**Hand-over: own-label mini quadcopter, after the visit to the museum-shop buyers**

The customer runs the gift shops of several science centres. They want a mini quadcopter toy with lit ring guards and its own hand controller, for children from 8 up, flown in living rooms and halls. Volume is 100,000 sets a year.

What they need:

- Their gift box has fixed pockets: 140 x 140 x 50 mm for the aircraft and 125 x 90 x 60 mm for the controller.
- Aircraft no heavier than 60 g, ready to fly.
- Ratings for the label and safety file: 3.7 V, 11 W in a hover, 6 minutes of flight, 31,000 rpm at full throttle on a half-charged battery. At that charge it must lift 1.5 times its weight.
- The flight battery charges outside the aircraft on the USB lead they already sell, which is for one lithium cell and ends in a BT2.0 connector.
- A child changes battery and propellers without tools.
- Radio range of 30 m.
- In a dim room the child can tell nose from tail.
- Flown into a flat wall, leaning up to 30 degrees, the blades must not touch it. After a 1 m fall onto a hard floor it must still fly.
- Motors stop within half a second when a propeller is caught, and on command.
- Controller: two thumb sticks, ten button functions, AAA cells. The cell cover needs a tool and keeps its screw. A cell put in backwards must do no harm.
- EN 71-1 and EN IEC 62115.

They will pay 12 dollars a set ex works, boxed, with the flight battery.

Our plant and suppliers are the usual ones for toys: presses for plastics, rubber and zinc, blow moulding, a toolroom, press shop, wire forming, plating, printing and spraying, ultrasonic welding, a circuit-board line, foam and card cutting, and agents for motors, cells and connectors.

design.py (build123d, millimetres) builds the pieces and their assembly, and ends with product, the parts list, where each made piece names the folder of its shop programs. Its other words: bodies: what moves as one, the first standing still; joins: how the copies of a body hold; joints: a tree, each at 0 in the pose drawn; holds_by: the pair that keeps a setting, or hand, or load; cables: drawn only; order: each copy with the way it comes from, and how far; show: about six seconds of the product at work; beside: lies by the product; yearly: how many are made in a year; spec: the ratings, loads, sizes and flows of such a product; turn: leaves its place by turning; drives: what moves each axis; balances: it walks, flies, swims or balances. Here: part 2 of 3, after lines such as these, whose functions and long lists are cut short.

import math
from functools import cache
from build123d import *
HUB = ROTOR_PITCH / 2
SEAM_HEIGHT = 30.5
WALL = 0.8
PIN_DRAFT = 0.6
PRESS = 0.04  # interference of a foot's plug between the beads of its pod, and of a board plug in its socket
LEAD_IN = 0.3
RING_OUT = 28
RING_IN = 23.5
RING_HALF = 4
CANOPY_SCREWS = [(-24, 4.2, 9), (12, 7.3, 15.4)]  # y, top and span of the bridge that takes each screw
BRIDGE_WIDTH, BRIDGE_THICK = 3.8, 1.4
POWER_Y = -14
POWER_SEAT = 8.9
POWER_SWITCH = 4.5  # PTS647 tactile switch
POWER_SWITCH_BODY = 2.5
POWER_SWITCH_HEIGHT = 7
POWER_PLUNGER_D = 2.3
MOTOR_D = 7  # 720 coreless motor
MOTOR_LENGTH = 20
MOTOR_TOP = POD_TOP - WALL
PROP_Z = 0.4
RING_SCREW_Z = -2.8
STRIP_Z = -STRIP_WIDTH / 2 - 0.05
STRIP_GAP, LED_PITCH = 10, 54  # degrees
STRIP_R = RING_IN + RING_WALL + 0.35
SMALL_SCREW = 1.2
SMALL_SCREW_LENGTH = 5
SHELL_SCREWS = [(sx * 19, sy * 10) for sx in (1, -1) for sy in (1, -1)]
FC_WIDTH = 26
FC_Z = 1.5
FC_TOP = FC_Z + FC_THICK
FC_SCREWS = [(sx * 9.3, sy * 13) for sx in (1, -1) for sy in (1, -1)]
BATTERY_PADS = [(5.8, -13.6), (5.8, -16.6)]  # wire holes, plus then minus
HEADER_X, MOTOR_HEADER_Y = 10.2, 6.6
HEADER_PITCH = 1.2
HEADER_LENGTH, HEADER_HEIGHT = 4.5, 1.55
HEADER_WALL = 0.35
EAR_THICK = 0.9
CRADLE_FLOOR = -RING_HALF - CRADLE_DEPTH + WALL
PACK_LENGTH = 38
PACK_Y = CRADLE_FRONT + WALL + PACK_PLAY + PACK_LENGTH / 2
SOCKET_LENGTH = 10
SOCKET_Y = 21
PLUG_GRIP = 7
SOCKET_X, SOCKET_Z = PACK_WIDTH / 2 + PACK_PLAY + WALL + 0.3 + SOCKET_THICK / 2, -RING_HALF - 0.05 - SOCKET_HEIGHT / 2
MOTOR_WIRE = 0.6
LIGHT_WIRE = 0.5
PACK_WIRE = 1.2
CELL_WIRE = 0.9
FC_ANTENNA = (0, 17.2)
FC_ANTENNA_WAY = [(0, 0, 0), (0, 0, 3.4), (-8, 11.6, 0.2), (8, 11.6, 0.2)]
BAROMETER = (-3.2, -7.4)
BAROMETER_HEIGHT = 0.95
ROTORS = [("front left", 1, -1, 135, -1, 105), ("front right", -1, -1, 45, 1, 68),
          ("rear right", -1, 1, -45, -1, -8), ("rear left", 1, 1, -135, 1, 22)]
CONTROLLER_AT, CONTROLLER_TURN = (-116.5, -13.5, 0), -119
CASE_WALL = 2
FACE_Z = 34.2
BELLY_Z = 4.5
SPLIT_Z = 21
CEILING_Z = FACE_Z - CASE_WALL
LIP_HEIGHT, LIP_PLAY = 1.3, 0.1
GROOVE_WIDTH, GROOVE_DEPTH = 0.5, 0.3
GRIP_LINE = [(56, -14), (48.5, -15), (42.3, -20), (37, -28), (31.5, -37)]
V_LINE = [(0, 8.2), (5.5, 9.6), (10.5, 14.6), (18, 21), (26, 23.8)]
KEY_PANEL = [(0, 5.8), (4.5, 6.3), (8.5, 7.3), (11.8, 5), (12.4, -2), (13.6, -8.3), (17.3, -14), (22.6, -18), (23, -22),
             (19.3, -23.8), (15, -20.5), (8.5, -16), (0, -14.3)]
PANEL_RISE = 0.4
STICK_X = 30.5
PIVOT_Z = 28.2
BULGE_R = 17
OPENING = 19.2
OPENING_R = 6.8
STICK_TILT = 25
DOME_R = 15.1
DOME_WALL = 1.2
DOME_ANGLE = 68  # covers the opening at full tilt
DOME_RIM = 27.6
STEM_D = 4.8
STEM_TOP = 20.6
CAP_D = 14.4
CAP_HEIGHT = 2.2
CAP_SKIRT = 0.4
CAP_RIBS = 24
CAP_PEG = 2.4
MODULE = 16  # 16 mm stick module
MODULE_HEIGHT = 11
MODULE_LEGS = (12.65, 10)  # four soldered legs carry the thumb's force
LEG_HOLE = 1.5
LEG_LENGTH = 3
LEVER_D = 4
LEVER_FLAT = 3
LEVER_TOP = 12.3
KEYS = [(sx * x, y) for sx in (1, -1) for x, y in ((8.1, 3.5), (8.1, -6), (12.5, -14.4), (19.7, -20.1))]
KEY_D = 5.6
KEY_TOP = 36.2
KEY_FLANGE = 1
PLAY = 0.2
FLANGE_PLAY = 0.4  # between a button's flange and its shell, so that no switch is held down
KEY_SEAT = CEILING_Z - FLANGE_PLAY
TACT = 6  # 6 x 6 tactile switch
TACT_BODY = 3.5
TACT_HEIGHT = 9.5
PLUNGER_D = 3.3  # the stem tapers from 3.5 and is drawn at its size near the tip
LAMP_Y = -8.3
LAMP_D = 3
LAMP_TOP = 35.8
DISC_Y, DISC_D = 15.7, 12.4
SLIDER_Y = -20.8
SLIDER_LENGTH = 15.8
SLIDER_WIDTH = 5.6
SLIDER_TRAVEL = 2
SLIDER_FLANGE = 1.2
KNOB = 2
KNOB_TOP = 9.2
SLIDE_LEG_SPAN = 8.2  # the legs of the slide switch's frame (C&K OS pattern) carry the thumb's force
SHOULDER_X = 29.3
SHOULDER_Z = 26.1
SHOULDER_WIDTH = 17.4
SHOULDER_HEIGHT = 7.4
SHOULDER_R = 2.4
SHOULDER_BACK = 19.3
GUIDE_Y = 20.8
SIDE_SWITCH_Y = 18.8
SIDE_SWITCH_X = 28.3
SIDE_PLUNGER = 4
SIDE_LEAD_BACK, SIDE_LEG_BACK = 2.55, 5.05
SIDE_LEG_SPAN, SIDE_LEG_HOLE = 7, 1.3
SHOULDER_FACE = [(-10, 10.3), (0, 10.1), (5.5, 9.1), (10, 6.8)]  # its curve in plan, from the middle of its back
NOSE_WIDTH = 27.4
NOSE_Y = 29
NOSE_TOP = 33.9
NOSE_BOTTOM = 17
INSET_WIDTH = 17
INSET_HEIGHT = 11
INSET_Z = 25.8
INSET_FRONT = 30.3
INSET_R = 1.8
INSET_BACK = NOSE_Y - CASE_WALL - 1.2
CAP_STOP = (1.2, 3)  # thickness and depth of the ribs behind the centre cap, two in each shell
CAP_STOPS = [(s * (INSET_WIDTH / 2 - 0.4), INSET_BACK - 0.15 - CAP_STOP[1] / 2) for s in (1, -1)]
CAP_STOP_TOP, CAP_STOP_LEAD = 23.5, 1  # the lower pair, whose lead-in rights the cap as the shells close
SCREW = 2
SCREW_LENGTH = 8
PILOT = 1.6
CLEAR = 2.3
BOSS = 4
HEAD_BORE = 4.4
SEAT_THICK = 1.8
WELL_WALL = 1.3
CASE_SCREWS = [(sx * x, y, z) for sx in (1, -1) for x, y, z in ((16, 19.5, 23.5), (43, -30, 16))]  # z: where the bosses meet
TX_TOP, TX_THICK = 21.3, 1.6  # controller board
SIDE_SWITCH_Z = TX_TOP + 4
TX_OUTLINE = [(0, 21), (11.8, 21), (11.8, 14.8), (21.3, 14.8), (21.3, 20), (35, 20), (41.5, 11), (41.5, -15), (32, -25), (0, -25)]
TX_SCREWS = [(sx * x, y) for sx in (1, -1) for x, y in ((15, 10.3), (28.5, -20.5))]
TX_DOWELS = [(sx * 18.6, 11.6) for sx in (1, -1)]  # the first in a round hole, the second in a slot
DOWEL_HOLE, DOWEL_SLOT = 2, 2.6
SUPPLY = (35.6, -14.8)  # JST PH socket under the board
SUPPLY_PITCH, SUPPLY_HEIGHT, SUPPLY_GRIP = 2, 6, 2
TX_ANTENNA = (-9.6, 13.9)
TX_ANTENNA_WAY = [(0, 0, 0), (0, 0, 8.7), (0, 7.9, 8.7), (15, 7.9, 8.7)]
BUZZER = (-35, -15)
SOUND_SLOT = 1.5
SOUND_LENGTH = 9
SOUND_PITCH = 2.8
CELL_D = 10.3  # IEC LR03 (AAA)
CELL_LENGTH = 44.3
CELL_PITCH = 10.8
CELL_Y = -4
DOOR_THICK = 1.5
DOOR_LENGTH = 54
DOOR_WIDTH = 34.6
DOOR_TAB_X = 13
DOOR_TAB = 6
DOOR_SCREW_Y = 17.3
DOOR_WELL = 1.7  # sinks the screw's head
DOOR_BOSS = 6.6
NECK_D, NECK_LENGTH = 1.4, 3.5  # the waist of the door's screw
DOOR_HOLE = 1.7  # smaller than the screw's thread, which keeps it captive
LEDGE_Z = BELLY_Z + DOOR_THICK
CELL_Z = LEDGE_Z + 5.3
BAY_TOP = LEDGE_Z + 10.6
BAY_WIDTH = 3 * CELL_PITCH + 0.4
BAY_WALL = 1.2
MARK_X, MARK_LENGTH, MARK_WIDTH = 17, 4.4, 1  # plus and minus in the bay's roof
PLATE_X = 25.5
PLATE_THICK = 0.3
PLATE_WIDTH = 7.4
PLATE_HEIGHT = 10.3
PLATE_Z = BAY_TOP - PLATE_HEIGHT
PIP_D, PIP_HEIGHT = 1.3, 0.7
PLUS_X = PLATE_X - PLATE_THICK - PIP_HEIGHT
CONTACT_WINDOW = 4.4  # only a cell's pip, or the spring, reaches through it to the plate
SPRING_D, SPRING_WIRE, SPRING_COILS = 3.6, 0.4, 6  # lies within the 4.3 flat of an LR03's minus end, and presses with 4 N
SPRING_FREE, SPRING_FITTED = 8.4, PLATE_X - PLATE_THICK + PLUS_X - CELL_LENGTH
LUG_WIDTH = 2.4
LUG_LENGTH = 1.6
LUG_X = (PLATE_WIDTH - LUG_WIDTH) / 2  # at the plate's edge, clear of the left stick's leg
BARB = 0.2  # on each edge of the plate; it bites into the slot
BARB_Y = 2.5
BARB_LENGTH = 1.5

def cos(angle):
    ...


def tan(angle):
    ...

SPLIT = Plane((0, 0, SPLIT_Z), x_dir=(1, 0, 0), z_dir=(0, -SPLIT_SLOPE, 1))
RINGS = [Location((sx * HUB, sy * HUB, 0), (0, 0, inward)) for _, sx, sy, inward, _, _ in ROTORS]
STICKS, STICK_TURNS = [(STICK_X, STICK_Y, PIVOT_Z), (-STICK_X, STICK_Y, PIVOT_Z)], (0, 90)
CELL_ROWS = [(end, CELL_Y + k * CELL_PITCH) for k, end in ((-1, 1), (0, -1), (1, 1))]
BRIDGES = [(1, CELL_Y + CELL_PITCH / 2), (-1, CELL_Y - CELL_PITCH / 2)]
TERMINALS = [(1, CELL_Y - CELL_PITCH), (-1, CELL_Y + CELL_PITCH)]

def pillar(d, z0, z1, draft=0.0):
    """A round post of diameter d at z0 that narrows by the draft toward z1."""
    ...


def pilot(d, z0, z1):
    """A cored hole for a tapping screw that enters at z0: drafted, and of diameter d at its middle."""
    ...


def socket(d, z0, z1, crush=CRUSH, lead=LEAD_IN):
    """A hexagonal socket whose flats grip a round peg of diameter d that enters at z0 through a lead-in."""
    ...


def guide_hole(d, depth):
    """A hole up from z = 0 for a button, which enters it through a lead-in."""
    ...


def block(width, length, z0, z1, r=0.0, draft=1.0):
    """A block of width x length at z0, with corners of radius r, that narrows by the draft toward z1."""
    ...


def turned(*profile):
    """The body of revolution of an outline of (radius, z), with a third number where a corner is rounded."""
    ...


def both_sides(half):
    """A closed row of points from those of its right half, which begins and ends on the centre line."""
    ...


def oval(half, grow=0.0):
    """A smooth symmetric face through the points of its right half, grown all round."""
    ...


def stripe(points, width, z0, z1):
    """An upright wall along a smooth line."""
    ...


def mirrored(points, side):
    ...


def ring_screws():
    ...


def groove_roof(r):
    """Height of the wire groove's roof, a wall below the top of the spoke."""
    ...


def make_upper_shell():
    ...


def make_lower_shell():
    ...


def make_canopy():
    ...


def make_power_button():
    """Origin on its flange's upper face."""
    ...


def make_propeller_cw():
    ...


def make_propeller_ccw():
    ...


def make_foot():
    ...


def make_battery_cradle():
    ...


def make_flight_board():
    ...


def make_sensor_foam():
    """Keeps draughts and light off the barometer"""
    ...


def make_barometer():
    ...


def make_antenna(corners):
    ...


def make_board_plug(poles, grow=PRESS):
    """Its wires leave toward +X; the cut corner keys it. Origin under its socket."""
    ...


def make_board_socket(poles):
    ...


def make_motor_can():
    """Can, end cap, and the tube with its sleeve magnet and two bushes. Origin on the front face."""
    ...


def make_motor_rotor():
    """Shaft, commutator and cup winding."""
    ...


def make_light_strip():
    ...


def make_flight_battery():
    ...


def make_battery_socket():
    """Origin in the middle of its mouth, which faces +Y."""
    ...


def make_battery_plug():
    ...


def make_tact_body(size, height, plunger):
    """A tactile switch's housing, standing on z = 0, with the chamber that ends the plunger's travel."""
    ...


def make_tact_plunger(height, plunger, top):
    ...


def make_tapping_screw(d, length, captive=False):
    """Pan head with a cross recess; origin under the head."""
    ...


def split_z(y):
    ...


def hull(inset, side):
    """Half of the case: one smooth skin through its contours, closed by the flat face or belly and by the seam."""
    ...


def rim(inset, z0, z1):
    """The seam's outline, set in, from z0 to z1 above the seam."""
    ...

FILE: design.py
@cache
def case(inset, side):
    """Half of the controller as one solid: hull, the nose that carries the centre cap, and the stick bulges."""
    with BuildPart() as nose:
        with Locations((0, NOSE_Y - 5)):
            add(block(NOSE_WIDTH - 2 * inset, 10 - 2 * inset, split_z(NOSE_Y) - 2 * side, NOSE_TOP - inset if side > 0 else NOSE_BOTTOM + inset,
                      2.6 - inset, 1.5))
        fillet(nose.faces().sort_by(Axis.Z)[-1 if side > 0 else 0].edges(), 2.2 - inset)
        split(bisect_by=SPLIT, keep=Keep.TOP if side > 0 else Keep.BOTTOM)
    with BuildPart() as part:
        add(hull(inset, side))
        add(nose.part)
        if side > 0:
            with Locations(STICKS):
                Sphere(BULGE_R - 0.7 * inset, arc_size1=0, rotation=(0, 0, 180), align=None)
    return part.part


@cache
def case_grooves(side):
    """The line across each grip, and the V round the disc on the face."""
    with BuildPart() as part:
        for s in (1, -1):
            add(stripe(mirrored(GRIP_LINE, s), GROOVE_WIDTH, -1, FACE_Z + 1))
        if side > 0:
            add(stripe(mirrored(V_LINE[1:], -1) + V_LINE, GROOVE_WIDTH, FACE_Z - 3, FACE_Z + 1))
        add(hull(GROOVE_DEPTH, side), mode=Mode.SUBTRACT)
    return part.part


@cache
def front_windows(reach=NOSE_Y + 3):
    """Openings for the shoulder buttons and the centre cap, half in each shell."""
    with BuildPart() as part:
        with BuildSketch(Plane.XZ.offset(-SHOULDER_BACK)):
            with Locations([(s * SHOULDER_X, SHOULDER_Z) for s in (1, -1)]):
                RectangleRounded(SHOULDER_WIDTH + 2 * PLAY, SHOULDER_HEIGHT + 2 * PLAY, SHOULDER_R + PLAY)
        extrude(amount=SHOULDER_BACK - reach)
        with BuildSketch(Plane.XZ.offset(-INSET_BACK - 0.2)):
            with Locations((0, INSET_Z)):
                RectangleRounded(INSET_WIDTH + PLAY, INSET_HEIGHT + PLAY, INSET_R + PLAY / 2)
        extrude(amount=INSET_BACK + 0.2 - reach)
    return part.part


@cache
def cell_bay():
    """The room for three cells and their door, with slots for the contacts."""
    with BuildPart() as part:
        with Locations((0, CELL_Y)):
            add(block(2 * PLATE_X - 3, BAY_WIDTH, LEDGE_Z - 0.1, BAY_TOP))
            add(block(DOOR_LENGTH + 0.6, DOOR_WIDTH + 0.6, LEDGE_Z, -1, 1.3, -1))
        with Locations((0, DOOR_SCREW_Y - 1.5)):
            add(block(7.6, 10.6, LEDGE_Z, -1, 3.3, -1))
        with Locations((0, DOOR_SCREW_Y)):
            add(pillar(DOOR_BOSS + 0.6, LEDGE_Z - 0.1, LEDGE_Z + DOOR_WELL, 2))
        for places, width in ((BRIDGES, PLATE_WIDTH + CELL_PITCH), (TERMINALS, PLATE_WIDTH)):
            for end, y in places:
                with BuildSketch(Plane.XZ.offset(-y)):
                    with Locations((end * (PLATE_X - 0.25), LEDGE_Z - 0.1)):
                        depth = BAY_TOP - LEDGE_Z + 0.1
                        Trapezoid(0.5 + 2 * depth * tan(PIN_DRAFT), depth, 90 - PIN_DRAFT, align=(Align.CENTER, Align.MIN))
                extrude(amount=width / 2 + 0.05, both=True)
        for plus, y in CELL_ROWS:
            with Locations([(end * (PLATE_X - 1.3), y) for end in (1, -1)]):
                add(block(2.2, CONTACT_WINDOW - 0.1, BAY_TOP, LEDGE_Z - 0.1, draft=-PIN_DRAFT))
            with BuildSketch(Plane.XY.offset(BAY_TOP)):  # polarity marks
                with Locations((MARK_X, y), (-MARK_X, y)):
                    Rectangle(MARK_WIDTH, MARK_LENGTH)
                with Locations((plus * MARK_X, y)):
                    Rectangle(MARK_LENGTH, MARK_WIDTH)
            extrude(amount=0.25)
        with Locations([(0, CELL_Y + s * CELL_PITCH / 2) for s in (1, -1)]):  # ribs between the cells
            add(block(30, BAY_WALL, BAY_TOP, CELL_Z + 2.5), mode=Mode.SUBTRACT)
    return part.part


def bay_box(inset=0.0):
    """The bay's walls and the frame round the door, as seen from inside the case."""
    with BuildPart() as part:
        with Locations((0, CELL_Y)):
            add(block(2 * (PLATE_X + BAY_WALL - inset) + 0.4, BAY_WIDTH + 2 * (BAY_WALL - inset), LEDGE_Z, BAY_TOP + BAY_WALL - inset, 1 - inset))
            add(block(DOOR_LENGTH + 3.4 - 2 * inset, DOOR_WIDTH + 3.4 - 2 * inset, LEDGE_Z + 1.4 - inset, -1, 2 - inset, -1))
        with Locations((0, DOOR_SCREW_Y - 1.5)):
            add(block(10.4 - 2 * inset, 13.4 - 2 * inset, LEDGE_Z + 1.4 - inset, -1, 4.6 - inset, -1))
        with Locations((0, DOOR_SCREW_Y)):
            add(pillar(DOOR_BOSS + 3 - 2 * inset, LEDGE_Z, LEDGE_Z + DOOR_WELL + 1.4 - inset, 1))
            add(pillar(BOSS - 2 * inset, BELLY_Z + DOOR_WELL + SCREW_LENGTH + 2.2 - inset, LEDGE_Z, -1))
    return part.part


def tab_windows():
    """Slots down the bay's rear wall, from which the mould forms the ledges for the door's tabs."""
    with BuildPart() as part:
        with Locations([(s * DOOR_TAB_X, CELL_Y - BAY_WIDTH / 2 - 1.6) for s in (1, -1)]):
            add(block(DOOR_TAB + 0.6, 4.2, LEDGE_Z - 0.1, BAY_TOP + BAY_WALL + 0.5, draft=-3))
    return part.part


def lug_windows():
    """Openings in the bay's end walls, in which an iron reaches the terminals' lugs."""
    with BuildPart() as part:
        with Locations([(end * (PLATE_X + 0.6), y - end * LUG_X) for end, y in TERMINALS]):
            add(block(3, LUG_WIDTH + 0.8, BAY_TOP - 1, BAY_TOP + BAY_WALL + 0.5, draft=-4))
    return part.part


def screw_well(z, wall=0.0):
    """The well for a case screw whose bosses meet at z, or with a wall the tube round it."""
    return pillar(HEAD_BORE + 2 * wall, z - SEAT_THICK + wall * 2, -2, -0.7)


# ---- Controller: pieces

@cache
def make_top_shell():
    bosses = [(x, y, TX_TOP) for x, y in TX_SCREWS] + CASE_SCREWS
    with BuildPart() as room:
        add(case(CASE_WALL, 1))
        add(rim(CASE_WALL / 2 - LIP_PLAY / 2, -1, LIP_HEIGHT + PLAY))
        with Locations(STICKS):  # draft below the bulges
            add(pillar(2 * (BULGE_R - 0.7 * CASE_WALL), 1.5, -4.5, -1))
        with Locations((0, DISC_Y)):
            add(pillar(DISC_D - 4, CEILING_Z - 1, CEILING_Z + 0.8, 3))
    with BuildPart() as inside:
        for x, y, z in bosses:
            with Locations((x, y)):
                add(pillar(BOSS, z, FACE_Z, -PIN_DRAFT))
        for (x, y), (bx, by) in zip(TX_DOWELS, TX_SCREWS[::2]):  # dowels for the board, each tied to a boss
            with Locations((x, y, TX_TOP)):
                r, tip, root = DOWEL_HOLE / 2 - 0.05, -TX_THICK - 0.6, FACE_Z - TX_TOP
                add(turned((0, tip), (r - 0.4, tip), (r - 0.02, tip + 0.8), (r + 0.13, root), (0, root)))
            with Locations(Location(((x + bx) / 2, (y + by) / 2), math.degrees(math.atan2(y - by, x - bx)))):
                add(block(math.hypot(x - bx, y - by), 1.1, TX_TOP + 0.5, FACE_Z, draft=-PIN_DRAFT))
        with Locations([(s * (SHOULDER_X - 2), GUIDE_Y + 0.7) for s in (1, -1)]):  # stops for the shoulder buttons
            add(block(12, 1.4, SHOULDER_Z, FACE_Z, draft=-0.5))
        with Locations(CAP_STOPS):  # ribs behind the centre cap's upper corners
            add(block(*CAP_STOP, INSET_Z + 1, FACE_Z, draft=-0.5))
        add(case(CASE_WALL / 2, 1) + block(2 * STICK_X + 3, 2 * NOSE_Y - 12, TX_TOP - 6, TX_TOP + 6, draft=0), mode=Mode.INTERSECT)
    with BuildPart() as part:
        add(case(0, 1))
        add(case_grooves(1), mode=Mode.SUBTRACT)
        with BuildSketch(Plane.XY.offset(FACE_Z - 0.5)):  # the raised key panel, and the brow round the slider
            add(oval(KEY_PANEL))
            with BuildLine():
                brow = ThreePointArc((-14.5, SLIDER_Y - 2), (0, SLIDER_Y + 5), (14.5, SLIDER_Y - 2))
                Polyline(brow @ 1, (13, SLIDER_Y - 3.9), (-13, SLIDER_Y - 3.9), brow @ 0)
            make_face()
        extrude(amount=0.5 + PANEL_RISE, dir=(0, 0, 1))
        with Locations((0, DISC_Y, FACE_Z)):
            add(turned((0, -0.5), (DISC_D / 2, -0.5), (DISC_D / 2 - 0.15, 1.2, 0.7), (DISC_D / 2 - 1.7, 1.2), (DISC_D / 2 - 2.1, 0.8), (0, 0.8)))
        add(room.part, mode=Mode.SUBTRACT)
        for feature in inside.solids():
            add(feature)
        for x, y, z in bosses:
            with Locations((x, y)):
                add(pilot(PILOT, z, z + SCREW_LENGTH + 1), mode=Mode.SUBTRACT)
        add(front_windows(), mode=Mode.SUBTRACT)
        with BuildSketch(Plane.XY.offset(CEILING_Z - 0.5)):
            with Locations([p[:2] for p in STICKS]):
                RectangleRounded(OPENING, OPENING, OPENING_R)
            with Locations((0, SLIDER_Y)):
                SlotOverall(SLIDER_LENGTH + SLIDER_TRAVEL + 2 * FLANGE_PLAY, SLIDER_WIDTH + 2 * PLAY)
        extrude(amount=15, mode=Mode.SUBTRACT)
        for places, d in ((KEYS, KEY_D), ([(0, LAMP_Y)], LAMP_D)):
            with Locations([(x, y, CEILING_Z) for x, y in places]):
                add(guide_hole(d + 2 * PLAY, 15), mode=Mode.SUBTRACT)
    return part.part


@cache
def make_bottom_shell():
    with BuildPart() as inside:
        add(bay_box())
        for x, y, z in CASE_SCREWS:
            with Locations((x, y)):
                add(screw_well(z, WELL_WALL))
        add(hull(CASE_WALL / 2, -1) + block(120, 100, CELL_Z, FACE_Z, draft=0), mode=Mode.INTERSECT)
    with BuildPart() as lip:
        add(rim(CASE_WALL / 2 + LIP_PLAY / 2, 0, LIP_HEIGHT))
        add(rim(CASE_WALL - 0.05, -1, LIP_HEIGHT + 1), mode=Mode.SUBTRACT)
        with Locations((0, NOSE_Y, SPLIT_Z)):
            Box(120, 2 * (NOSE_Y - SHOULDER_BACK + 1), 30, mode=Mode.SUBTRACT)
    with BuildPart() as stops:  # ribs behind the centre cap's lower corners, which run out into the front wall
        with Locations(CAP_STOPS):
            add(block(*CAP_STOP, CAP_STOP_TOP, BELLY_Z, draft=-0.5))
        chamfer(stops.edges().group_by(Axis.Z)[-1].group_by(Axis.Y)[-1], CAP_STOP_LEAD)
        add(case(CASE_WALL / 2, -1), mode=Mode.INTERSECT)
    with BuildPart() as part:
        add(case(0, -1))
        split(bisect_by=Plane.XY)
        add(case_grooves(-1), mode=Mode.SUBTRACT)
        add(case(CASE_WALL, -1), mode=Mode.SUBTRACT)
        add(lip.part)
        add(front_windows(), mode=Mode.SUBTRACT)
        add(inside.part)
        add(stops.part)
        add(cell_bay(), mode=Mode.SUBTRACT)
        add(tab_windows(), mode=Mode.SUBTRACT)
        add(lug_windows(), mode=Mode.SUBTRACT)
        with Locations([(BUZZER[0] + (k - 1.5) * SOUND_PITCH, BUZZER[1]) for k in range(4)]):  # sound slots
            add(block(SOUND_SLOT, SOUND_LENGTH, 0, CELL_Z, 0.6, -PIN_DRAFT), mode=Mode.SUBTRACT)
        with Locations((0, DOOR_SCREW_Y)):
            add(pilot(PILOT, LEDGE_Z + DOOR_WELL, BELLY_Z + DOOR_WELL + SCREW_LENGTH + 0.8), mode=Mode.SUBTRACT)
            add(pillar(CLEAR, LEDGE_Z + DOOR_WELL, BELLY_Z + DOOR_WELL + NECK_LENGTH - 0.3, 2), mode=Mode.SUBTRACT)
        for x, y, z in CASE_SCREWS:
            with Locations((x, y)):
                add(screw_well(z), mode=Mode.SUBTRACT)
                add(pillar(CLEAR, z - SEAT_THICK, z), mode=Mode.SUBTRACT)
                add(pillar(BOSS + PLAY, z, z + 1, -10), mode=Mode.SUBTRACT)
    return part.part


def make_battery_door():
    """Origin on its outer face, under the middle cell"""
    with BuildPart() as part:
        with BuildSketch():
            RectangleRounded(DOOR_LENGTH, DOOR_WIDTH, 1)
            with Locations((0, DOOR_SCREW_Y - CELL_Y - 1.5)):
                RectangleRounded(7, 10, 3)
        extrude(amount=DOOR_THICK)
        with Locations((0, DOOR_SCREW_Y - CELL_Y)):
            add(pillar(DOOR_BOSS, DOOR_THICK, DOOR_THICK + DOOR_WELL, 2))
            add(pillar(HEAD_BORE, 0, DOOR_WELL, 2), mode=Mode.SUBTRACT)
            add(pillar(DOOR_HOLE, DOOR_WELL, DOOR_THICK + DOOR_WELL), mode=Mode.SUBTRACT)
        with Locations([(s * DOOR_TAB_X, -DOOR_WIDTH / 2) for s in (1, -1)]):
            add(block(DOOR_TAB, 3.8, DOOR_THICK - 0.1, DOOR_THICK + 1.1))
        with Locations([(0, DOOR_WIDTH / 2 - 6 - 2.5 * k) for k in range(3)]):  # thumb grip
            add(block(14, 1.2, 0, 0.3, 0.5, 10), mode=Mode.SUBTRACT)
    return part.part


def make_stick_dome():
    """Origin at the stick's pivot."""
    inner, foot, mouth = DOME_R - DOME_WALL, DOME_R * cos(DOME_ANGLE), 8
    with BuildPart() as part:
        Sphere(DOME_R)
        Sphere(inner, mode=Mode.SUBTRACT)
        add(pillar(DOME_RIM, foot, DOME_R + 1, 1), mode=Mode.INTERSECT)
        add(pillar(STEM_D, STEM_TOP, inner + 0.3, -0.7))
        add(pillar(LEVER_D + 2.2, mouth, inner + 0.2, -1))
        add(pillar(CAP_PEG + 0.15, STEM_TOP, LEVER_TOP + 1.6, PIN_DRAFT), mode=Mode.SUBTRACT)  # the cap is cemented into it
        with BuildSketch(Plane.XY.offset(mouth)):  # fits the flats of the module's lever
            Circle((LEVER_D - PRESS) / 2)
            Rectangle(LEVER_D, LEVER_FLAT - PRESS, mode=Mode.INTERSECT)
        extrude(amount=LEVER_TOP - mouth, mode=Mode.SUBTRACT)
        chamfer(part.faces().filter_by(Plane.XY).sort_by_distance((0, 0, mouth))[0].inner_wires()[0].edges(), LEAD_IN)
    return part.part


def make_stick_cap():
    """Origin where it sits on the stem."""
    r, peg = CAP_D / 2, CAP_PEG / 2
    with BuildPart() as part:
        add(turned((0, CAP_HEIGHT - 0.5), (2.5, CAP_HEIGHT - 0.4, 4), (4.2, CAP_HEIGHT), (r - 0.1, CAP_HEIGHT - 1.1, 0.9), (r, -CAP_SKIRT),
                   (r - 1.4, -CAP_SKIRT), (r - 2, 0), (peg, 0), (peg - 0.04, -3.6), (peg - 0.3, -4), (0, -4)))
        with BuildPart(mode=Mode.SUBTRACT):
            for k in range(CAP_RIBS):
                with BuildSketch(Plane.XZ.rotated((0, 0, k * 360 / CAP_RIBS))):
                    Polygon((4.5, CAP_HEIGHT + 0.3), (4.5, CAP_HEIGHT - 0.35), (r + 0.3, CAP_HEIGHT - 1.65), (r + 0.3, CAP_HEIGHT + 0.3), align=None)
                extrude(amount=0.25, both=True)
    return part.part


def make_face_button():
    """It floats in the shell's hole and stands with its pin on the switch. Origin on its flange's upper face."""
    r, top, foot = KEY_D / 2, KEY_TOP - KEY_SEAT, TX_TOP + TACT_HEIGHT - KEY_SEAT
    with BuildPart() as part:
        add(turned((0, top - 0.25), (1.1, top - 0.2), (1.6, top), (r - 0.06, top, 0.8), (r, 0), (r + 0.8, 0), (r + 0.8, -KEY_FLANGE),
                   (0, -KEY_FLANGE)))
        add(pillar(KEY_D - 1.9, -KEY_FLANGE, top - 1.6, 1), mode=Mode.SUBTRACT)
        add(pillar(1.4, foot, top - 1.5, -1))
    return part.part


def shoulder_body(inset, side):
    """The shoulder button as a solid. Origin in the middle of its back; it points to +Y."""
    curve = [(side * x, y - inset) for x, y in SHOULDER_FACE]
    with BuildPart() as part:
        add(block(SHOULDER_WIDTH - 2 * inset, SHOULDER_HEIGHT - 2 * inset, 0, 12, SHOULDER_R - inset, 0.7), rotation=(-90, 0, 0))
        with BuildSketch(Plane.XY.offset(-SHOULDER_HEIGHT)):
            with BuildLine():
                Spline(curve)
                Polyline(curve[-1], (curve[-1][0], -1), (curve[0][0], -1), curve[0])
            make_face()
        extrude(amount=2 * SHOULDER_HEIGHT, dir=(0, 0, 1), mode=Mode.INTERSECT)
        if not inset:
            fillet(part.faces().filter_by(GeomType.EXTRUSION).edges(), 0.9)
    return part.part


def make_shoulder_button(side):
    seat = SIDE_SWITCH_Y + SIDE_PLUNGER - SHOULDER_BACK
    at = Location((side * (SIDE_SWITCH_X - SHOULDER_X), 0, SIDE_SWITCH_Z - SHOULDER_Z), (-90, 0, 0))
    with BuildPart() as room:
        add(shoulder_body(1.1, side))
        with Locations(at):  # the socket for the switch's plunger
            add(block(PLUNGER_D + 2, 2 * SHOULDER_HEIGHT, 1, 12, draft=-0.7), mode=Mode.SUBTRACT)
    with BuildPart() as part:
        add(shoulder_body(0, side))
        with Locations((-2 * side, 0, SHOULDER_HEIGHT / 2)):  # the ear that keeps it in
            Box(8, GUIDE_Y - SHOULDER_BACK - FLANGE_PLAY, 2.4, align=(Align.CENTER, Align.MIN, Align.CENTER))
        add(room.part, mode=Mode.SUBTRACT)
        with Locations(at):
            add(socket(PLUNGER_D, 1, seat), mode=Mode.SUBTRACT)
            add(pillar(PLUNGER_D - 0.6, seat, 8.4, 1), mode=Mode.SUBTRACT)
    return part.part


def make_shoulder_button_right():
    return make_shoulder_button(1)


def make_shoulder_button_left():
    with BuildPart() as part:
        add(mirror(make_shoulder_button(1), Plane.YZ, mode=Mode.PRIVATE))
    return part.part


def make_centre_cap():
    """Origin in the middle of its back; Z points out of the case."""
    depth = INSET_FRONT - INSET_BACK
    with BuildPart() as part:
        add(block(INSET_WIDTH, INSET_HEIGHT, 0, depth, INSET_R))
        fillet(part.faces().sort_by(Axis.Z)[-1].edges(), 0.9)
        add(block(INSET_WIDTH + 2.6, 6, 0, 1.1, 0.6))  # ears
        add(block(INSET_WIDTH - 2.4, INSET_HEIGHT - 2.4, 0, depth - 1.2, INSET_R - 1), mode=Mode.SUBTRACT)
    return part.part


def make_power_slider():
    """Origin on its flange's upper face."""
    top, seat = FACE_Z + 0.9 - KEY_SEAT, TX_TOP + KNOB_TOP - KEY_SEAT
    with BuildPart() as part:
        with BuildSketch():
            SlotOverall(SLIDER_LENGTH, SLIDER_WIDTH)
        extrude(amount=top, taper=1)
        fillet(part.faces().sort_by(Axis.Z)[-1].edges(), 0.5)
        for x, rise in ((-1.7, 1), (0, 1.5), (1.7, 1)):  # thumb ridges
            with Locations((x, 0)):
                add(block(1.6, SLIDER_WIDTH - 1.3, top - 0.1, top + rise, draft=12))
        with BuildSketch():  # flange
            SlotOverall(SLIDER_LENGTH + 2 * SLIDER_TRAVEL + 1.4, SLIDER_WIDTH + 1.6)
        extrude(amount=-SLIDER_FLANGE)
        add(block(KNOB + 2.6, KNOB + 2.6, 0, seat - 2.8, 0.5))  # fork over the switch's knob, with play and a lead-in
        add(block(KNOB + PLAY, KNOB + PLAY, seat, seat - 2.8, draft=-PIN_DRAFT), mode=Mode.SUBTRACT)
        add(block(KNOB + PLAY + 0.9, KNOB + PLAY + 0.9, seat - 2.8, seat - 2, draft=30), mode=Mode.SUBTRACT)
        add(pillar(1.4, seat, top - 1.2, 1), mode=Mode.SUBTRACT)
        with GridLocations(9.6, 1, 2, 1):
            add(block(3.6, SLIDER_WIDTH - 2.4, -SLIDER_FLANGE, top - 1.2, 1.2), mode=Mode.SUBTRACT)
    return part.part


def make_controller_board():
    with BuildPart() as part:
        with BuildSketch() as sketch:
            Polygon(*[(p.X, p.Y) for p in both_sides(TX_OUTLINE) if p.X][::-1], align=None)
            fillet(sketch.vertices(), 1)
            with Locations(TX_SCREWS):
                Circle(CLEAR / 2, mode=Mode.SUBTRACT)
            with Locations(TX_DOWELS[0]):
                Circle(DOWEL_HOLE / 2, mode=Mode.SUBTRACT)
            with Locations(TX_DOWELS[1]):
                SlotOverall(DOWEL_SLOT, DOWEL_HOLE, mode=Mode.SUBTRACT)
            with Locations([Location((x, y), turn) for (x, y, _), turn in zip(STICKS, STICK_TURNS)]), GridLocations(*MODULE_LEGS, 2, 2):
                Circle(LEG_HOLE / 2, mode=Mode.SUBTRACT)
            with Locations((0, SLIDER_Y)), GridLocations(SLIDE_LEG_SPAN, 1, 2, 1):
                Circle(LEG_HOLE / 2, mode=Mode.SUBTRACT)
            with Locations([(s * SIDE_SWITCH_X, SIDE_SWITCH_Y - SIDE_LEG_BACK) for s in (1, -1)]), GridLocations(SIDE_LEG_SPAN, 1, 2, 1):
                Circle(SIDE_LEG_HOLE / 2, mode=Mode.SUBTRACT)
        extrude(amount=TX_THICK)
    return part.part


def contact_outline(cells):
    """A contact plate's corners, anticlockwise, each with its radius; a terminal has a solder lug."""
    half = (PLATE_WIDTH + (cells - 1) * CELL_PITCH) / 2
    edge = [(half, 0, 0.5), (half, BARB_Y, 0.1), (half + BARB, BARB_Y + 0.2, 0.1), (half, BARB_Y + BARB_LENGTH, 0.1), (half, PLATE_HEIGHT, 0.5)]
    top = PLATE_HEIGHT + LUG_LENGTH
    lug = [(half, top, 0.5), (half - LUG_WIDTH, top, 0.5), (half - LUG_WIDTH, PLATE_HEIGHT, 0.3)]
    return (edge[:-1] + lug if cells == 1 else edge) + [(-x, y, r) for x, y, r in edge[::-1]]


def contact_pips(cells):
    return [((k - (cells - 1) / 2) * CELL_PITCH, CELL_Z - PLATE_Z) for k in range(cells)]

def make_contact(cells):
    """A plate in XY, embossed for each cell"""
    with BuildPart() as part:
        with BuildSketch() as sketch:
            Polygon(*[(x, y) for x, y, _ in contact_outline(cells)], align=None)
            for x, y, r in contact_outline(cells):
                fillet(sketch.vertices().sort_by_distance((x, y, 0))[0], r)
        extrude(amount=PLATE_THICK)
        with Locations(contact_pips(cells)):
            add(pillar(PIP_D + 2 * PIP_HEIGHT, PLATE_THICK, PLATE_THICK + PIP_HEIGHT, 45))
            add(pillar(PIP_D + 2 * PIP_HEIGHT, 0, PIP_HEIGHT, 45), mode=Mode.SUBTRACT)
    return part.part


def make_cell_spring():
    """As fitted, 3 shorter than free"""
    with BuildPart() as part:
        with BuildSketch():
            Circle(SPRING_D / 2)
            Circle(SPRING_D / 2 - SPRING_WIRE, mode=Mode.SUBTRACT)
        extrude(amount=SPRING_FITTED)
    return part.part


def make_bridge_contact():
    return make_contact(2)


def make_terminal_contact():
    return make_contact(1)


# ---- Controller: bought parts

def make_stick_frame():
    """The module's frame and two potentiometers; its square mouth ends the lever's tilt. Origin at the pivot."""
    base = TX_TOP - PIVOT_Z
    top = base + MODULE_HEIGHT
    with BuildPart() as part:
        add(block(MODULE, MODULE, base, top, draft=0))
        for x, y, width, length in ((-MODULE / 2 - 1.2, 0, 2.4, 9.6), (0, -MODULE / 2 - 1.2, 9.6, 2.4)):
            with Locations((x, y)):
                add(block(width, length, base, top - 1.6, draft=0))
        add(block(12, 12, base + 1.5, top - 0.5, draft=0), mode=Mode.SUBTRACT)
        mouth = 2 * (top * tan(STICK_TILT) + LEVER_D / 2 / cos(STICK_TILT))
        add(block(mouth, mouth, top - 1, top, draft=0), mode=Mode.SUBTRACT)
        Cylinder(1.03, MODULE - 1, rotation=(0, 90, 0), mode=Mode.SUBTRACT)
        with GridLocations(*MODULE_LEGS, 2, 2):
            add(block(0.5, 1.2, base, base - LEG_LENGTH, draft=0))
    return part.part


def make_stick_yoke():
    with BuildPart() as part:
        Box(11.8, 7, 3)
        Cylinder(1, MODULE - 1.2, rotation=(0, 90, 0))
        Box(8, LEVER_D + 0.1, 3, mode=Mode.SUBTRACT)
        Cylinder(0.78, 7, rotation=(90, 0, 0), mode=Mode.SUBTRACT)
    return part.part


def make_stick_lever():
    with BuildPart() as part:
        add(pillar(LEVER_D, -2, LEVER_TOP))
        Cylinder(0.75, 7, rotation=(90, 0, 0))
        with Locations([(0, s * (LEVER_FLAT / 2 + 1)) for s in (1, -1)]):
            add(block(LEVER_D, 2, 7.4, LEVER_TOP, draft=0), mode=Mode.SUBTRACT)
        chamfer(part.faces().sort_by(Axis.Z)[-1].edges(), LEAD_IN)
    return part.part


def make_side_switch():
    """A right-angle tactile switch: the housing on its bracket, plunger along Z, the board toward +Y."""
    with BuildPart() as part:
        add(make_tact_body(TACT, TACT_BODY, PLUNGER_D))
        with Locations((0, SIDE_SWITCH_Z - TX_TOP, TACT_BODY)):
            Box(TACT + 1.2, 1.2, TACT_BODY + 3, align=(Align.CENTER, Align.MAX, Align.MAX))
        with Locations((0, SIDE_SWITCH_Z - TX_TOP, TACT_BODY - SIDE_LEG_BACK)), GridLocations(SIDE_LEG_SPAN, 1, 2, 1):
            Box(0.3, LEG_LENGTH, 1, align=(Align.CENTER, Align.MIN, Align.CENTER))
    return part.part


def make_slide_switch():
    with BuildPart() as part:
        add(block(8.6, 4.4, 0, 4.7, draft=0))
        add(block(4 + SLIDER_TRAVEL, 3.1, 2.2, 4.3, draft=0), mode=Mode.SUBTRACT)
        add(block(KNOB + SLIDER_TRAVEL + 0.1, KNOB + 0.1, 4, 4.7, draft=0), mode=Mode.SUBTRACT)
        with GridLocations(SLIDE_LEG_SPAN, 1, 2, 1):
            add(block(0.4, 1.2, 0, -LEG_LENGTH, draft=0))
    return part.part


def make_slide_knob():
    with BuildPart() as part:
        add(block(4, 3, 2.25, 4.25, draft=0))
        add(block(KNOB, KNOB, 4, KNOB_TOP, draft=0))
    return part.part


def make_supply_plug(grow=PRESS, grip=SUPPLY_GRIP):
    """JST PHR-2, with the rib that keys it. Origin under its socket."""
    with BuildPart() as part:
        with BuildSketch(Plane.XY.offset(1.6)):
            Rectangle(3.3 + grow, 4.7 + grow)
            Rectangle(2.25, 1.2 + grow, align=(Align.MIN, Align.CENTER))
        extrude(amount=SUPPLY_HEIGHT - 1.6)
        if grip:
            add(block(4.5, 5.8, SUPPLY_HEIGHT, SUPPLY_HEIGHT + grip, draft=0))
    return part.part


def make_supply_socket():
    """JST B2B-PH-K."""
    with BuildPart() as part:
        add(block(4.5, 5.9, 0, SUPPLY_HEIGHT, draft=0))
        add(make_supply_plug(0, 0), mode=Mode.SUBTRACT)
    return part.part


def make_lamp():
    """A 3 mm LED on its spacer."""
    top, r = LAMP_TOP - TX_TOP, LAMP_D / 2
    with BuildPart() as part:
        add(turned((0, 0), (r + 0.4, 0), (r + 0.4, top - 4.2), (r, top - 4.2), (r, top, r - 0.05), (0, top)))
    return part.part


def make_cell():
    r, end = CELL_D / 2, CELL_LENGTH - 1.2
    with BuildPart() as part:
        add(turned((0, 0), (r - 0.4, 0), (r, 0.5), (r, end - 0.5), (r - 0.4, end), (1.85, end), (1.85, CELL_LENGTH), (0, CELL_LENGTH)))
    return part.part


# ---- Where things lie

CRAFT = Location((0, 0, SEAM_HEIGHT))
HAND = Location(CONTROLLER_AT, (0, 0, CONTROLLER_TURN))
PODS = [CRAFT * ring for ring in RINGS]
MOTORS = [at * Pos(0, 0, MOTOR_TOP) for at in PODS]
PROPS = [CRAFT * Location((sx * HUB, sy * HUB, PROP_Z), (0, 0, angle)) for _, sx, sy, _, _, angle in ROTORS]
POWER_SWITCH_AT = CRAFT * Pos(0, POWER_Y, FC_TOP)
MOTOR_HEADERS = [CRAFT * Location((sx * HEADER_X, sy * MOTOR_HEADER_Y, FC_TOP), (0, 0, 90 - sx * 90)) for _, sx, sy, *_ in ROTORS]
LIGHT_HEADERS = [CRAFT * Location((sx * HEADER_X, 0, FC_TOP), (0, 0, 90 - sx * 90)) for sx in (1, -1)]
SOCKET_AT = CRAFT * Pos(SOCKET_X, SOCKET_Y, SOCKET_Z)
UPWARD = Rot(180, 0, 0)
MODULES = [HAND * Location(at, (0, 0, turn)) for at, turn in zip(STICKS, STICK_TURNS)]
FACE_SWITCHES = [HAND * Pos(x, y, TX_TOP) for x, y in KEYS]
SIDE_SWITCHES = [HAND * Location((s * SIDE_SWITCH_X, SIDE_SWITCH_Y - TACT_BODY, SIDE_SWITCH_Z), (-90, 0, 0)) for s in (1, -1)]
SUPPLY_AT = HAND * Pos(*SUPPLY, TX_TOP - TX_THICK) * UPWARD
CELLS = [HAND * Location((end * (PLUS_X - CELL_LENGTH), y, CELL_Z), (0, end * 90, 0)) for end, y in CELL_ROWS]


def contact_at(end, y):
    return HAND * Plane((end * PLATE_X, y, PLATE_Z), x_dir=(0, -end, 0), z_dir=(-end, 0, 0)).location


if __name__ == "__main__":
    can, rotor, strip, foot = make_motor_can(), make_motor_rotor(), make_light_strip(), make_foot()
    prop_cw, prop_ccw = make_propeller_cw(), make_propeller_ccw()
    small_screw, screw = make_tapping_screw(SMALL_SCREW, SMALL_SCREW_LENGTH), make_tapping_screw(SCREW, SCREW_LENGTH)
    frame, yoke, lever, dome, cap = make_stick_frame(), make_stick_yoke(), make_stick_lever(), make_stick_dome(), make_stick_cap()
    key = make_face_button()
    key_switch, key_plunger = make_tact_body(TACT, TACT_BODY, PLUNGER_D), make_tact_plunger(TACT_BODY, PLUNGER_D, TACT_HEIGHT)
    side_switch, side_plunger = make_side_switch(), make_tact_plunger(TACT_BODY, PLUNGER_D, TACT_BODY + SIDE_PLUNGER)
    bridge, terminal, spring, cell = make_bridge_contact(), make_terminal_contact(), make_cell_spring(), make_cell()
    motor_socket, motor_plug, light_socket, light_plug = make_board_socket(2), make_board_plug(2), make_board_socket(4), make_board_plug(4)
    assembly = Compound(children=[
        CRAFT * make_lower_shell(),  # Lower shell-1
        CRAFT * make_upper_shell(),  # Upper shell-1
        CRAFT * make_canopy(),  # Canopy-1
        CRAFT * Pos(0, POWER_Y, POWER_SEAT) * make_power_button(),  # Power button-1
        CRAFT * make_battery_cradle(),  # Battery cradle-1
        CRAFT * Pos(0, 0, FC_Z) * make_flight_board(),  # Flight board-1
        CRAFT * Pos(*BAROMETER, FC_TOP) * make_barometer(),  # Barometer-1
        CRAFT * Pos(*BAROMETER, FC_TOP + BAROMETER_HEIGHT) * make_sensor_foam(),  # Sensor foam-1
        CRAFT * Pos(*FC_ANTENNA, FC_TOP) * make_antenna(FC_ANTENNA_WAY),  # Aircraft antenna-1
        *[at * motor_socket for at in MOTOR_HEADERS],  # Motor socket
        *[at * motor_plug for at in MOTOR_HEADERS],  # Motor plug
        *[at * light_socket for at in LIGHT_HEADERS],  # Light socket
        *[at * light_plug for at in LIGHT_HEADERS],  # Light plug
        POWER_SWITCH_AT * make_tact_body(POWER_SWITCH, POWER_SWITCH_BODY, POWER_PLUNGER_D),  # Power switch-1
        POWER_SWITCH_AT * make_tact_plunger(POWER_SWITCH_BODY, POWER_PLUNGER_D, POWER_SWITCH_HEIGHT),  # Power switch plunger-1
        CRAFT * Pos(0, PACK_Y, CRADLE_FLOOR) * make_flight_battery(),  # Flight battery-1
        SOCKET_AT * make_battery_socket(),  # Battery socket-1
        SOCKET_AT * make_battery_plug(),  # Battery plug-1
        *[at * can for at in MOTORS[0::2]],  # Motor CW
        *[at * can for at in MOTORS[1::2]],  # Motor CCW
        *[at * rotor for at in MOTORS[0::2]],  # Motor rotor CW
        *[at * rotor for at in MOTORS[1::2]],  # Motor rotor CCW
        *[at * prop_cw for at in PROPS[0::2]],  # Propeller CW
        *[at * prop_ccw for at in PROPS[1::2]],  # Propeller CCW
        *[ring * foot for ring in RINGS],  # Foot
        *[at * strip for at in PODS[:2]],  # Blue light strip
        *[at * strip for at in PODS[2:]],  # Green light strip
        *[CRAFT * Pos(0, y, top - BRIDGE_THICK) * UPWARD * small_screw for y, top, _ in CANOPY_SCREWS],  # Canopy screw
        *[CRAFT * Pos(x, y, FC_TOP) * small_screw for x, y in FC_SCREWS],  # Flight board screw
        *[CRAFT * Pos(x, y, -RING_HALF - EAR_THICK) * UPWARD * small_screw for x, y in SHELL_SCREWS],  # Shell screw
        *[CRAFT * at * Pos(0, 0, RING_SCREW_Z) * UPWARD * small_screw for at in ring_screws()],  # Ring screw
        HAND * make_bottom_shell(),  # Controller bottom shell-1
        HAND * make_top_shell(),  # Controller top shell-1
        HAND * Pos(0, CELL_Y, BELLY_Z) * make_battery_door(),  # Battery door-1
        HAND * Pos(0, 0, TX_TOP - TX_THICK) * make_controller_board(),  # Controller board-1
        HAND * Pos(*TX_ANTENNA, TX_TOP) * make_antenna(TX_ANTENNA_WAY),  # Controller antenna-1
        SUPPLY_AT * make_supply_socket(),  # Supply socket-1
        SUPPLY_AT * make_supply_plug(),  # Supply plug-1
        *[at * frame for at in MODULES],  # Stick module
        *[at * yoke for at in MODULES],  # Stick yoke
        *[at * lever for at in MODULES],  # Stick lever
        *[at * dome for at in MODULES],  # Stick dome
        *[at * Pos(0, 0, STEM_TOP) * cap for at in MODULES],  # Stick cap
        *[at * key_switch for at in FACE_SWITCHES],  # Face switch
        *[at * key_plunger for at in FACE_SWITCHES],  # Face switch plunger
        *[HAND * Pos(x, y, KEY_SEAT) * key for x, y in KEYS],  # Face button
        *[at * side_switch for at in SIDE_SWITCHES],  # Shoulder switch
        *[at * side_plunger for at in SIDE_SWITCHES],  # Shoulder switch plunger
        HAND * Pos(SHOULDER_X, SHOULDER_BACK, SHOULDER_Z) * make_shoulder_button_right(),  # Right shoulder button-1
        HAND * Pos(-SHOULDER_X, SHOULDER_BACK, SHOULDER_Z) * make_shoulder_button_left(),  # Left shoulder button-1
        HAND * Location((0, INSET_BACK, INSET_Z), (-90, 0, 0)) * make_centre_cap(),  # Centre cap-1
        HAND * Pos(0, SLIDER_Y, TX_TOP) * make_slide_switch(),  # Slide switch-1
        HAND * Pos(-SLIDER_TRAVEL / 2, SLIDER_Y, TX_TOP) * make_slide_knob(),  # Slide switch knob-1
        HAND * Pos(-SLIDER_TRAVEL / 2, SLIDER_Y, KEY_SEAT) * make_power_slider(),  # Power slider-1
        HAND * Pos(0, LAMP_Y, TX_TOP) * make_lamp(),  # Lamp-1
        *[contact_at(*place) * bridge for place in BRIDGES],  # Bridge contact
        *[contact_at(*place) * terminal for place in TERMINALS],  # Terminal contact
        *[at * Pos(0, 0, -SPRING_FITTED) * spring for at in CELLS],  # Cell spring
        *[at * cell for at in CELLS],  # Cell
        *[HAND * Pos(x, y, TX_TOP - TX_THICK) * UPWARD * screw for x, y in TX_SCREWS],  # Controller board screw
        *[HAND * Pos(x, y, z - SEAT_THICK) * UPWARD * screw for x, y, z in CASE_SCREWS],  # Case screw
        HAND * Pos(0, DOOR_SCREW_Y, BELLY_Z + DOOR_WELL) * UPWARD * make_tapping_screw(SCREW, SCREW_LENGTH, captive=True),  # Door screw-1
    ])


# ---- The product

WHITE, BLUE, SKY, BLACK = "#f4f4f8 plastic", "#0a55b8 plastic", "#2f9cf0 plastic", "black plastic"
MOTOR_CW = "coreless DC motor 720, 7 x 20 mm, 3.7 V, 55000 rpm, clockwise"
MOTOR_CCW = "coreless DC motor 720, 7 x 20 mm, 3.7 V, 55000 rpm, anticlockwise"
STICK = "joystick module 16 mm, two 10k potentiometers, spring centred"
POWER_TACT = "tactile switch PTS647, 4.5 x 4.5 x 7, 1.8 N"
FACE_TACT = "tactile switch 6 x 6 x 9.5, 1.6 N"
SIDE_TACT = "right-angle tactile switch 6 x 6 x 7.5, 1.6 N"
ANTENNA = "insulated copper wire 30 mm, quarter-wave antenna for 2.4 GHz"
SLIDE = "slide switch SPDT 8.6 x 4.4, 2 mm travel, with detent"
ROTOR_RATED, ROTOR_PEAK, ROTOR_RPM = 0.0007, 0.00115, 31000
UP, DOWN = [0, 0, 1], [0, 0, -1]


def point(frame, *at):
    return [round(v, 3) for v in (frame * Pos(*at)).position]


def way(frame, *along):
    return [round(v, 5) for v in (frame * Pos(*along)).position - frame.position]


def copies(name, count):
    return [f"{name}-{k + 1}" for k in range(count)]


def made(name, material, finish, **more):
    return {name: {"folder": name.lower().replace(" ", "_"), "material": material, "finish": finish, **more}}


def bought(name, what, finish, material, grams, **more):
    return {name: {"bought": what, "finish": finish, "material": material, "grams": grams, **more}}


def cable(d, colour, *corners):
    """A wire in straight runs from corner to corner, bent round each at a little over three diameters."""
    line = [Vector(p) for p in corners]
    runs = [(b - a).normalized() for a, b in zip(line, line[1:])]
    passes = [(line[0], runs[0])]
    for corner, before, after in zip(line[1:], runs, runs[1:]):
        reach = 3.2 * d * tan(before.get_angle(after) / 2)
        passes += [(corner - before * reach, before), (corner + after * reach, after)]
    passes.append((line[-1], runs[-1]))
    return {"d": d, "finish": f"{colour} plastic", "through": [["airframe", [round(v, 2) for v in p], [round(v, 3) for v in w]] for p, w in passes]}


def within(frame, *points):
    return [point(frame, *p) for p in points]


def to_header(sx, y, x, deep):
    """Along the hull's floor, up beside the board's edge and into a plug."""
    high = FC_TOP + (HEADER_HEIGHT + HEADER_WALL) / 2
    return within(CRAFT, (sx * x, y, deep), (sx * x, y, high), (sx * (HEADER_X + HEADER_LENGTH / 2 - HEADER_WALL), y, high))


def motor_wires(pod_at, sx, sy, hand):
    """Out of the end cap, round through the foot, up the pod's slot, under the spoke into the hull, and to the motor's plug."""
    end, slot, low = MOTOR_TOP - MOTOR_LENGTH, MOTOR_D / 2 + 0.6, MOTOR_TOP - MOTOR_LENGTH - 3.3 * MOTOR_WIRE
    for colour, pole in zip(("red", "blue") if hand < 0 else ("white", "black"), (-sx * sy, sx * sy)):
        side, deep = pole * sx * sy * 0.33, 0.45 * pole - 1.85
        yield cable(MOTOR_WIRE, colour, *within(pod_at, (0, side, end), (0, side, low), (slot, side, low), (slot, side, groove_roof(slot) - 0.5),
                                                (RING_IN, side, groove_roof(RING_IN) - 0.5), (RING_IN + 1.8, side, groove_roof(RING_IN) - 0.45),
                                                (RING_OUT + 0.5, side, deep)),
                    *to_header(sx, sy * (MOTOR_HEADER_Y + pole * HEADER_PITCH / 2), FC_WIDTH / 2 + 1.2, deep))


def light_wires(pod_at, sx, sy):
    """From the strip's outer end, inside the shell screw's boss, to the plug that it shares with the other strip of its side."""
    end_at, lane = pod_at * Rot(0, 0, sx * sy * (STRIP_GAP + 2)), FC_WIDTH / 2 + 2.2
    for colour, pole, z in (("red", 1.5, STRIP_Z + 0.5), ("black", 0.5, STRIP_Z - 0.5)):
        yield cable(LIGHT_WIRE, colour, *within(end_at, (STRIP_R + 0.25, 0, z), (STRIP_R + 1.7, 0, z)), *within(CRAFT, (sx * lane, sy * 12, z)),
                    *to_header(sx, sy * pole * HEADER_PITCH, lane, z))


def battery_wires():
    """From the cell over the catch to its plug, and from the socket through the belly and along the floor to the board."""
    floor, loop, back = -RING_HALF + WALL + 0.8, SOCKET_Y + PLUG_GRIP + 4, SOCKET_Y - SOCKET_LENGTH
    ways = ([(SOCKET_X, back - 4.5, SOCKET_Z - 1), (SOCKET_X, -1, -1.9), (BATTERY_PADS[0][0], -7, floor)],
            [(SOCKET_X, back - 3, SOCKET_Z + 1), (SOCKET_X - 0.6, 2.5, -1.6), (3, -3, floor), (3, -12, floor)])
    for colour, pad, up, x, inside in zip(("red", "black"), BATTERY_PADS, (-1, 1), (3, 4.4), ways):
        z = SOCKET_Z + up
        yield cable(PACK_WIRE, colour, *within(CRAFT, (x, PACK_Y + PACK_LENGTH / 2, SOCKET_Z + 0.6), (x, loop, z), (SOCKET_X, loop, z),
                                               (SOCKET_X, SOCKET_Y + PLUG_GRIP, z)))
        yield cable(PACK_WIRE, colour, *within(CRAFT, (SOCKET_X, back, z), *inside, (*pad, floor), (*pad, FC_Z)))


def controller_wires():
    """From the lugs of the cell bay to the supply's plug, each with a loop that lets the halves of the case lie side by side."""
    lug, plug, behind = BAY_TOP + 0.2, TX_TOP - TX_THICK - SUPPLY_HEIGHT - SUPPLY_GRIP, CELL_Y - BAY_WIDTH / 2 - 4
    (plus_y, minus_y), (x, y), low = (y - end * LUG_X for end, y in TERMINALS), SUPPLY, plug - 3
    yield cable(CELL_WIRE, "red", *within(HAND, (PLATE_X, plus_y, lug), (PLATE_X + 3.5, plus_y, lug), (PLATE_X + 3.5, 12, lug - 2),
                                          (x + 2, 12, lug - 2), (x + 2, 0, low + 2), (x, y + 7, low), (x, y + SUPPLY_PITCH / 2, low),
                                          (x, y + SUPPLY_PITCH / 2, plug)))
    yield cable(CELL_WIRE, "black", *within(HAND, (-PLATE_X, minus_y, lug), (-PLATE_X - 4, minus_y, lug), (-PLATE_X - 4, behind, CELL_Z + 2),
                                            (x + 8, behind, CELL_Z + 2), (x + 8, y - SUPPLY_PITCH / 2, low), (x, y - SUPPLY_PITCH / 2, low),
                                            (x, y - SUPPLY_PITCH / 2, plug)))


# Each rotor's name and the ending of its copies' names
DRIVES = [(f"{name} rotor", f"{'CCW' if hand > 0 else 'CW'}-{k // 2 + 1}") for k, (name, _, _, _, hand, _) in enumerate(ROTORS)]
SIDES = [("right", 1), ("left", 2)]
STRIPS = copies("Blue light strip", 2) + copies("Green light strip", 2)
CONTACTS = copies("Bridge contact", 2) + copies("Terminal contact", 2)
SPRUNG = list(zip(copies("Cell spring", 3), ("Bridge contact-2", "Bridge contact-1", "Terminal contact-2")))
SOCKETS, PLUGS = (copies(f"Motor {half}", 4) + copies(f"Light {half}", 2) for half in ("socket", "plug"))
FORWARD, ACROSS = way(HAND, 0, 1, 0), way(HAND, 1, 0, 0)

product = {
    "name": "Mini quadcopter toy drone with lit ring guards and controller",
    "yearly": 100000,
    "pieces": {
        **made("Lower shell", "PP", WHITE), **made("Upper shell", "PP", WHITE), **made("Battery cradle", "PP", WHITE),
        **made("Canopy", "ABS", BLACK), **made("Power button", "ABS", BLACK), **made("Foot", "TPE", "black rubber"),
        **made("Sensor foam", "foam", "black foam"), **made("Propeller CW", "PP", SKY), **made("Propeller CCW", "PP", SKY),
        **made("Flight board", "FR4", "green plastic"), **made("Controller board", "FR4", "green plastic"),
        **made("Controller bottom shell", "ABS", WHITE), **made("Controller top shell", "ABS", WHITE), **made("Battery door", "ABS", WHITE),
        **made("Stick dome", "ABS", BLUE), **made("Stick cap", "ABS", BLUE), **made("Face button", "ABS", BLUE),
        **made("Right shoulder button", "ABS", BLUE), **made("Left shoulder button", "ABS", BLUE),
        **made("Centre cap", "ABS", BLUE), **made("Power slider", "ABS", BLUE),
        **made("Bridge contact", "steel DC01", "nickel"), **made("Terminal contact", "steel DC01", "nickel"),
        **made("Cell spring", "spring steel", "nickel"),
        **bought("Motor CW", MOTOR_CW, "nickel", "steel", 2.6), **bought("Motor rotor CW", MOTOR_CW, "steel", "steel", 0.6),
        **bought("Motor CCW", MOTOR_CCW, "nickel", "steel", 2.6), **bought("Motor rotor CCW", MOTOR_CCW, "steel", "steel", 0.6),
        **bought("Blue light strip", "flexible LED strip 2 mm, 6 blue LEDs with resistors, 3.7 V 60 mA", "#7fb0ff plastic", "polyimide", 0.2),
        **bought("Green light strip", "flexible LED strip 2 mm, 6 green LEDs with resistors, 3.7 V 60 mA", "#7fe8a0 plastic", "polyimide", 0.2),
        **bought("Flight battery", "LiPo battery 802035, 3.7 V 0.38 Ah 25C, with protection board", "aluminium", "lithium polymer", 10),
        **bought("Battery socket", "wire socket BT2.0, 2 poles, 9 A, keyed", "white plastic", "PA6", 0.25),
        **bought("Battery plug", "wire plug BT2.0, 2 poles, 9 A, keyed", "white plastic", "PA6", 0.25),
        **bought("Motor socket", "board socket Molex Pico-EZmate 78171-0002, 2 poles, 3 A", BLACK, "PA6", 0.04),
        **bought("Motor plug", "wire plug Molex Pico-EZmate 78172-0002, 2 poles, 3 A, keyed", BLACK, "PA6", 0.03),
        **bought("Light socket", "board socket Molex Pico-EZmate 78171-0004, 4 poles, 2 A", BLACK, "PA6", 0.06),
        **bought("Light plug", "wire plug Molex Pico-EZmate 78172-0004, 4 poles, 2 A, keyed", BLACK, "PA6", 0.05),
        **bought("Supply socket", "board socket JST B2B-PH-K, 2 poles, 2 A", "white plastic", "PA6", 0.15),
        **bought("Supply plug", "wire plug JST PHR-2, 2 poles, 2 A, keyed", "white plastic", "PA6", 0.1),
        **bought("Power switch", POWER_TACT, BLACK, "PA6", 0.1), **bought("Power switch plunger", POWER_TACT, BLACK, "PA6", 0.03),
        **bought("Face switch", FACE_TACT, BLACK, "PA6", 0.25), **bought("Face switch plunger", FACE_TACT, BLACK, "PA6", 0.1),
        **bought("Shoulder switch", SIDE_TACT, BLACK, "PA6", 0.4), **bought("Shoulder switch plunger", SIDE_TACT, BLACK, "PA6", 0.05),
        **bought("Slide switch", SLIDE, "steel", "steel", 0.4), **bought("Slide switch knob", SLIDE, BLACK, "acetal (POM)", 0.06),
        **bought("Stick module", STICK, "steel", "steel", 3.5), **bought("Stick yoke", STICK, BLACK, "acetal (POM)", 0.2),
        **bought("Stick lever", STICK, BLACK, "acetal (POM)", 0.3),
        **bought("Lamp", "LED 3 mm red, 2 V 10 mA, on a 10 mm spacer", "#8c1010 plastic", "epoxy", 0.2),
        **bought("Barometer", "barometric pressure sensor BMP280, LGA-8 2 x 2.5 mm, 1.7 to 3.6 V", "steel", "steel", 0.01),
        **bought("Aircraft antenna", ANTENNA, "grey plastic", "copper", 0.04), **bought("Controller antenna", ANTENNA, "grey plastic", "copper", 0.04),
        "Cell": {"bought": "CELL AAA", "grams": 11.5},
        **{name: {"bought": f"TAPPING {SMALL_SCREW}x{SMALL_SCREW_LENGTH}"}
           for name in ("Canopy screw", "Flight board screw", "Shell screw", "Ring screw")},
        **{name: {"bought": f"TAPPING {SCREW}x{SCREW_LENGTH}"} for name in ("Controller board screw", "Case screw")},
        **bought("Door screw", f"captive pan head tapping screw {SCREW} x {SCREW_LENGTH}, waisted under its head", "zinc steel", "steel", 0.22,
                 threads=[{"male": True, "d": SCREW, "pitch": -0.8, "from": [0, 0, -NECK_LENGTH], "to": [0, 0, -SCREW_LENGTH]}]),
    },
    "bodies": {
        "airframe": ["Lower shell-1"],
        **{name: [f"Motor rotor {end}", f"Propeller {end}"] for name, end in DRIVES},
        "power button": ["Power button-1", "Power switch plunger-1"],
        **{f"{side} yoke": [f"Stick yoke-{k}"] for side, k in SIDES},
        **{f"{side} stick": [f"Stick lever-{k}", f"Stick dome-{k}", f"Stick cap-{k}"] for side, k in SIDES},
        **{f"key {k}": [f"Face button-{k}", f"Face switch plunger-{k}"] for k in range(1, len(KEYS) + 1)},
        **{f"{side} shoulder": [f"{side.title()} shoulder button-1", f"Shoulder switch plunger-{k}"] for side, k in SIDES},
        "slider": ["Power slider-1", "Slide switch knob-1"],
    },
    "joins": [
        *[[f"Motor {end}", "Lower shell-1", "press"] for _, end in DRIVES],
        *[[f"Propeller {end}", f"Motor rotor {end}", "press"] for _, end in DRIVES],
        *[[foot, "Lower shell-1", "snap"] for foot in copies("Foot", 4)],
        *[[part, "Flight board-1", "solder"] for part in SOCKETS + ["Barometer-1", "Aircraft antenna-1"]],
        ["Sensor foam-1", "Barometer-1", "glue"],  # by two dabs under its rim that run down the sensor's sides and leave the port open
        ["Power switch-1", "Flight board-1", "solder"], ["Power button-1", "Power switch plunger-1", "press"],
        ["Flight battery-1", "Battery cradle-1", "snap"],
        *[[plug, plug.replace("plug", "socket"), "press"] for plug in PLUGS + ["Battery plug-1", "Supply plug-1"]],
        *[[part, "Controller board-1", "solder"] for part in copies("Stick module", 2) + copies("Face switch", 8)
          + copies("Shoulder switch", 2) + ["Slide switch-1", "Lamp-1", "Controller antenna-1", "Supply socket-1"]],
        *[[f"Stick dome-{k}", f"Stick lever-{k}", "press"] for _, k in SIDES],
        *[[f"Stick cap-{k}", f"Stick dome-{k}", "glue"] for _, k in SIDES],  # solvent cement
        *[[f"{side.title()} shoulder button-1", f"Shoulder switch plunger-{k}", "press"] for side, k in SIDES],
        *[[contact, "Controller bottom shell-1", "press"] for contact in CONTACTS],  # by their barbs
        *[[spring, contact, "solder"] for spring, contact in SPRUNG],
    ],
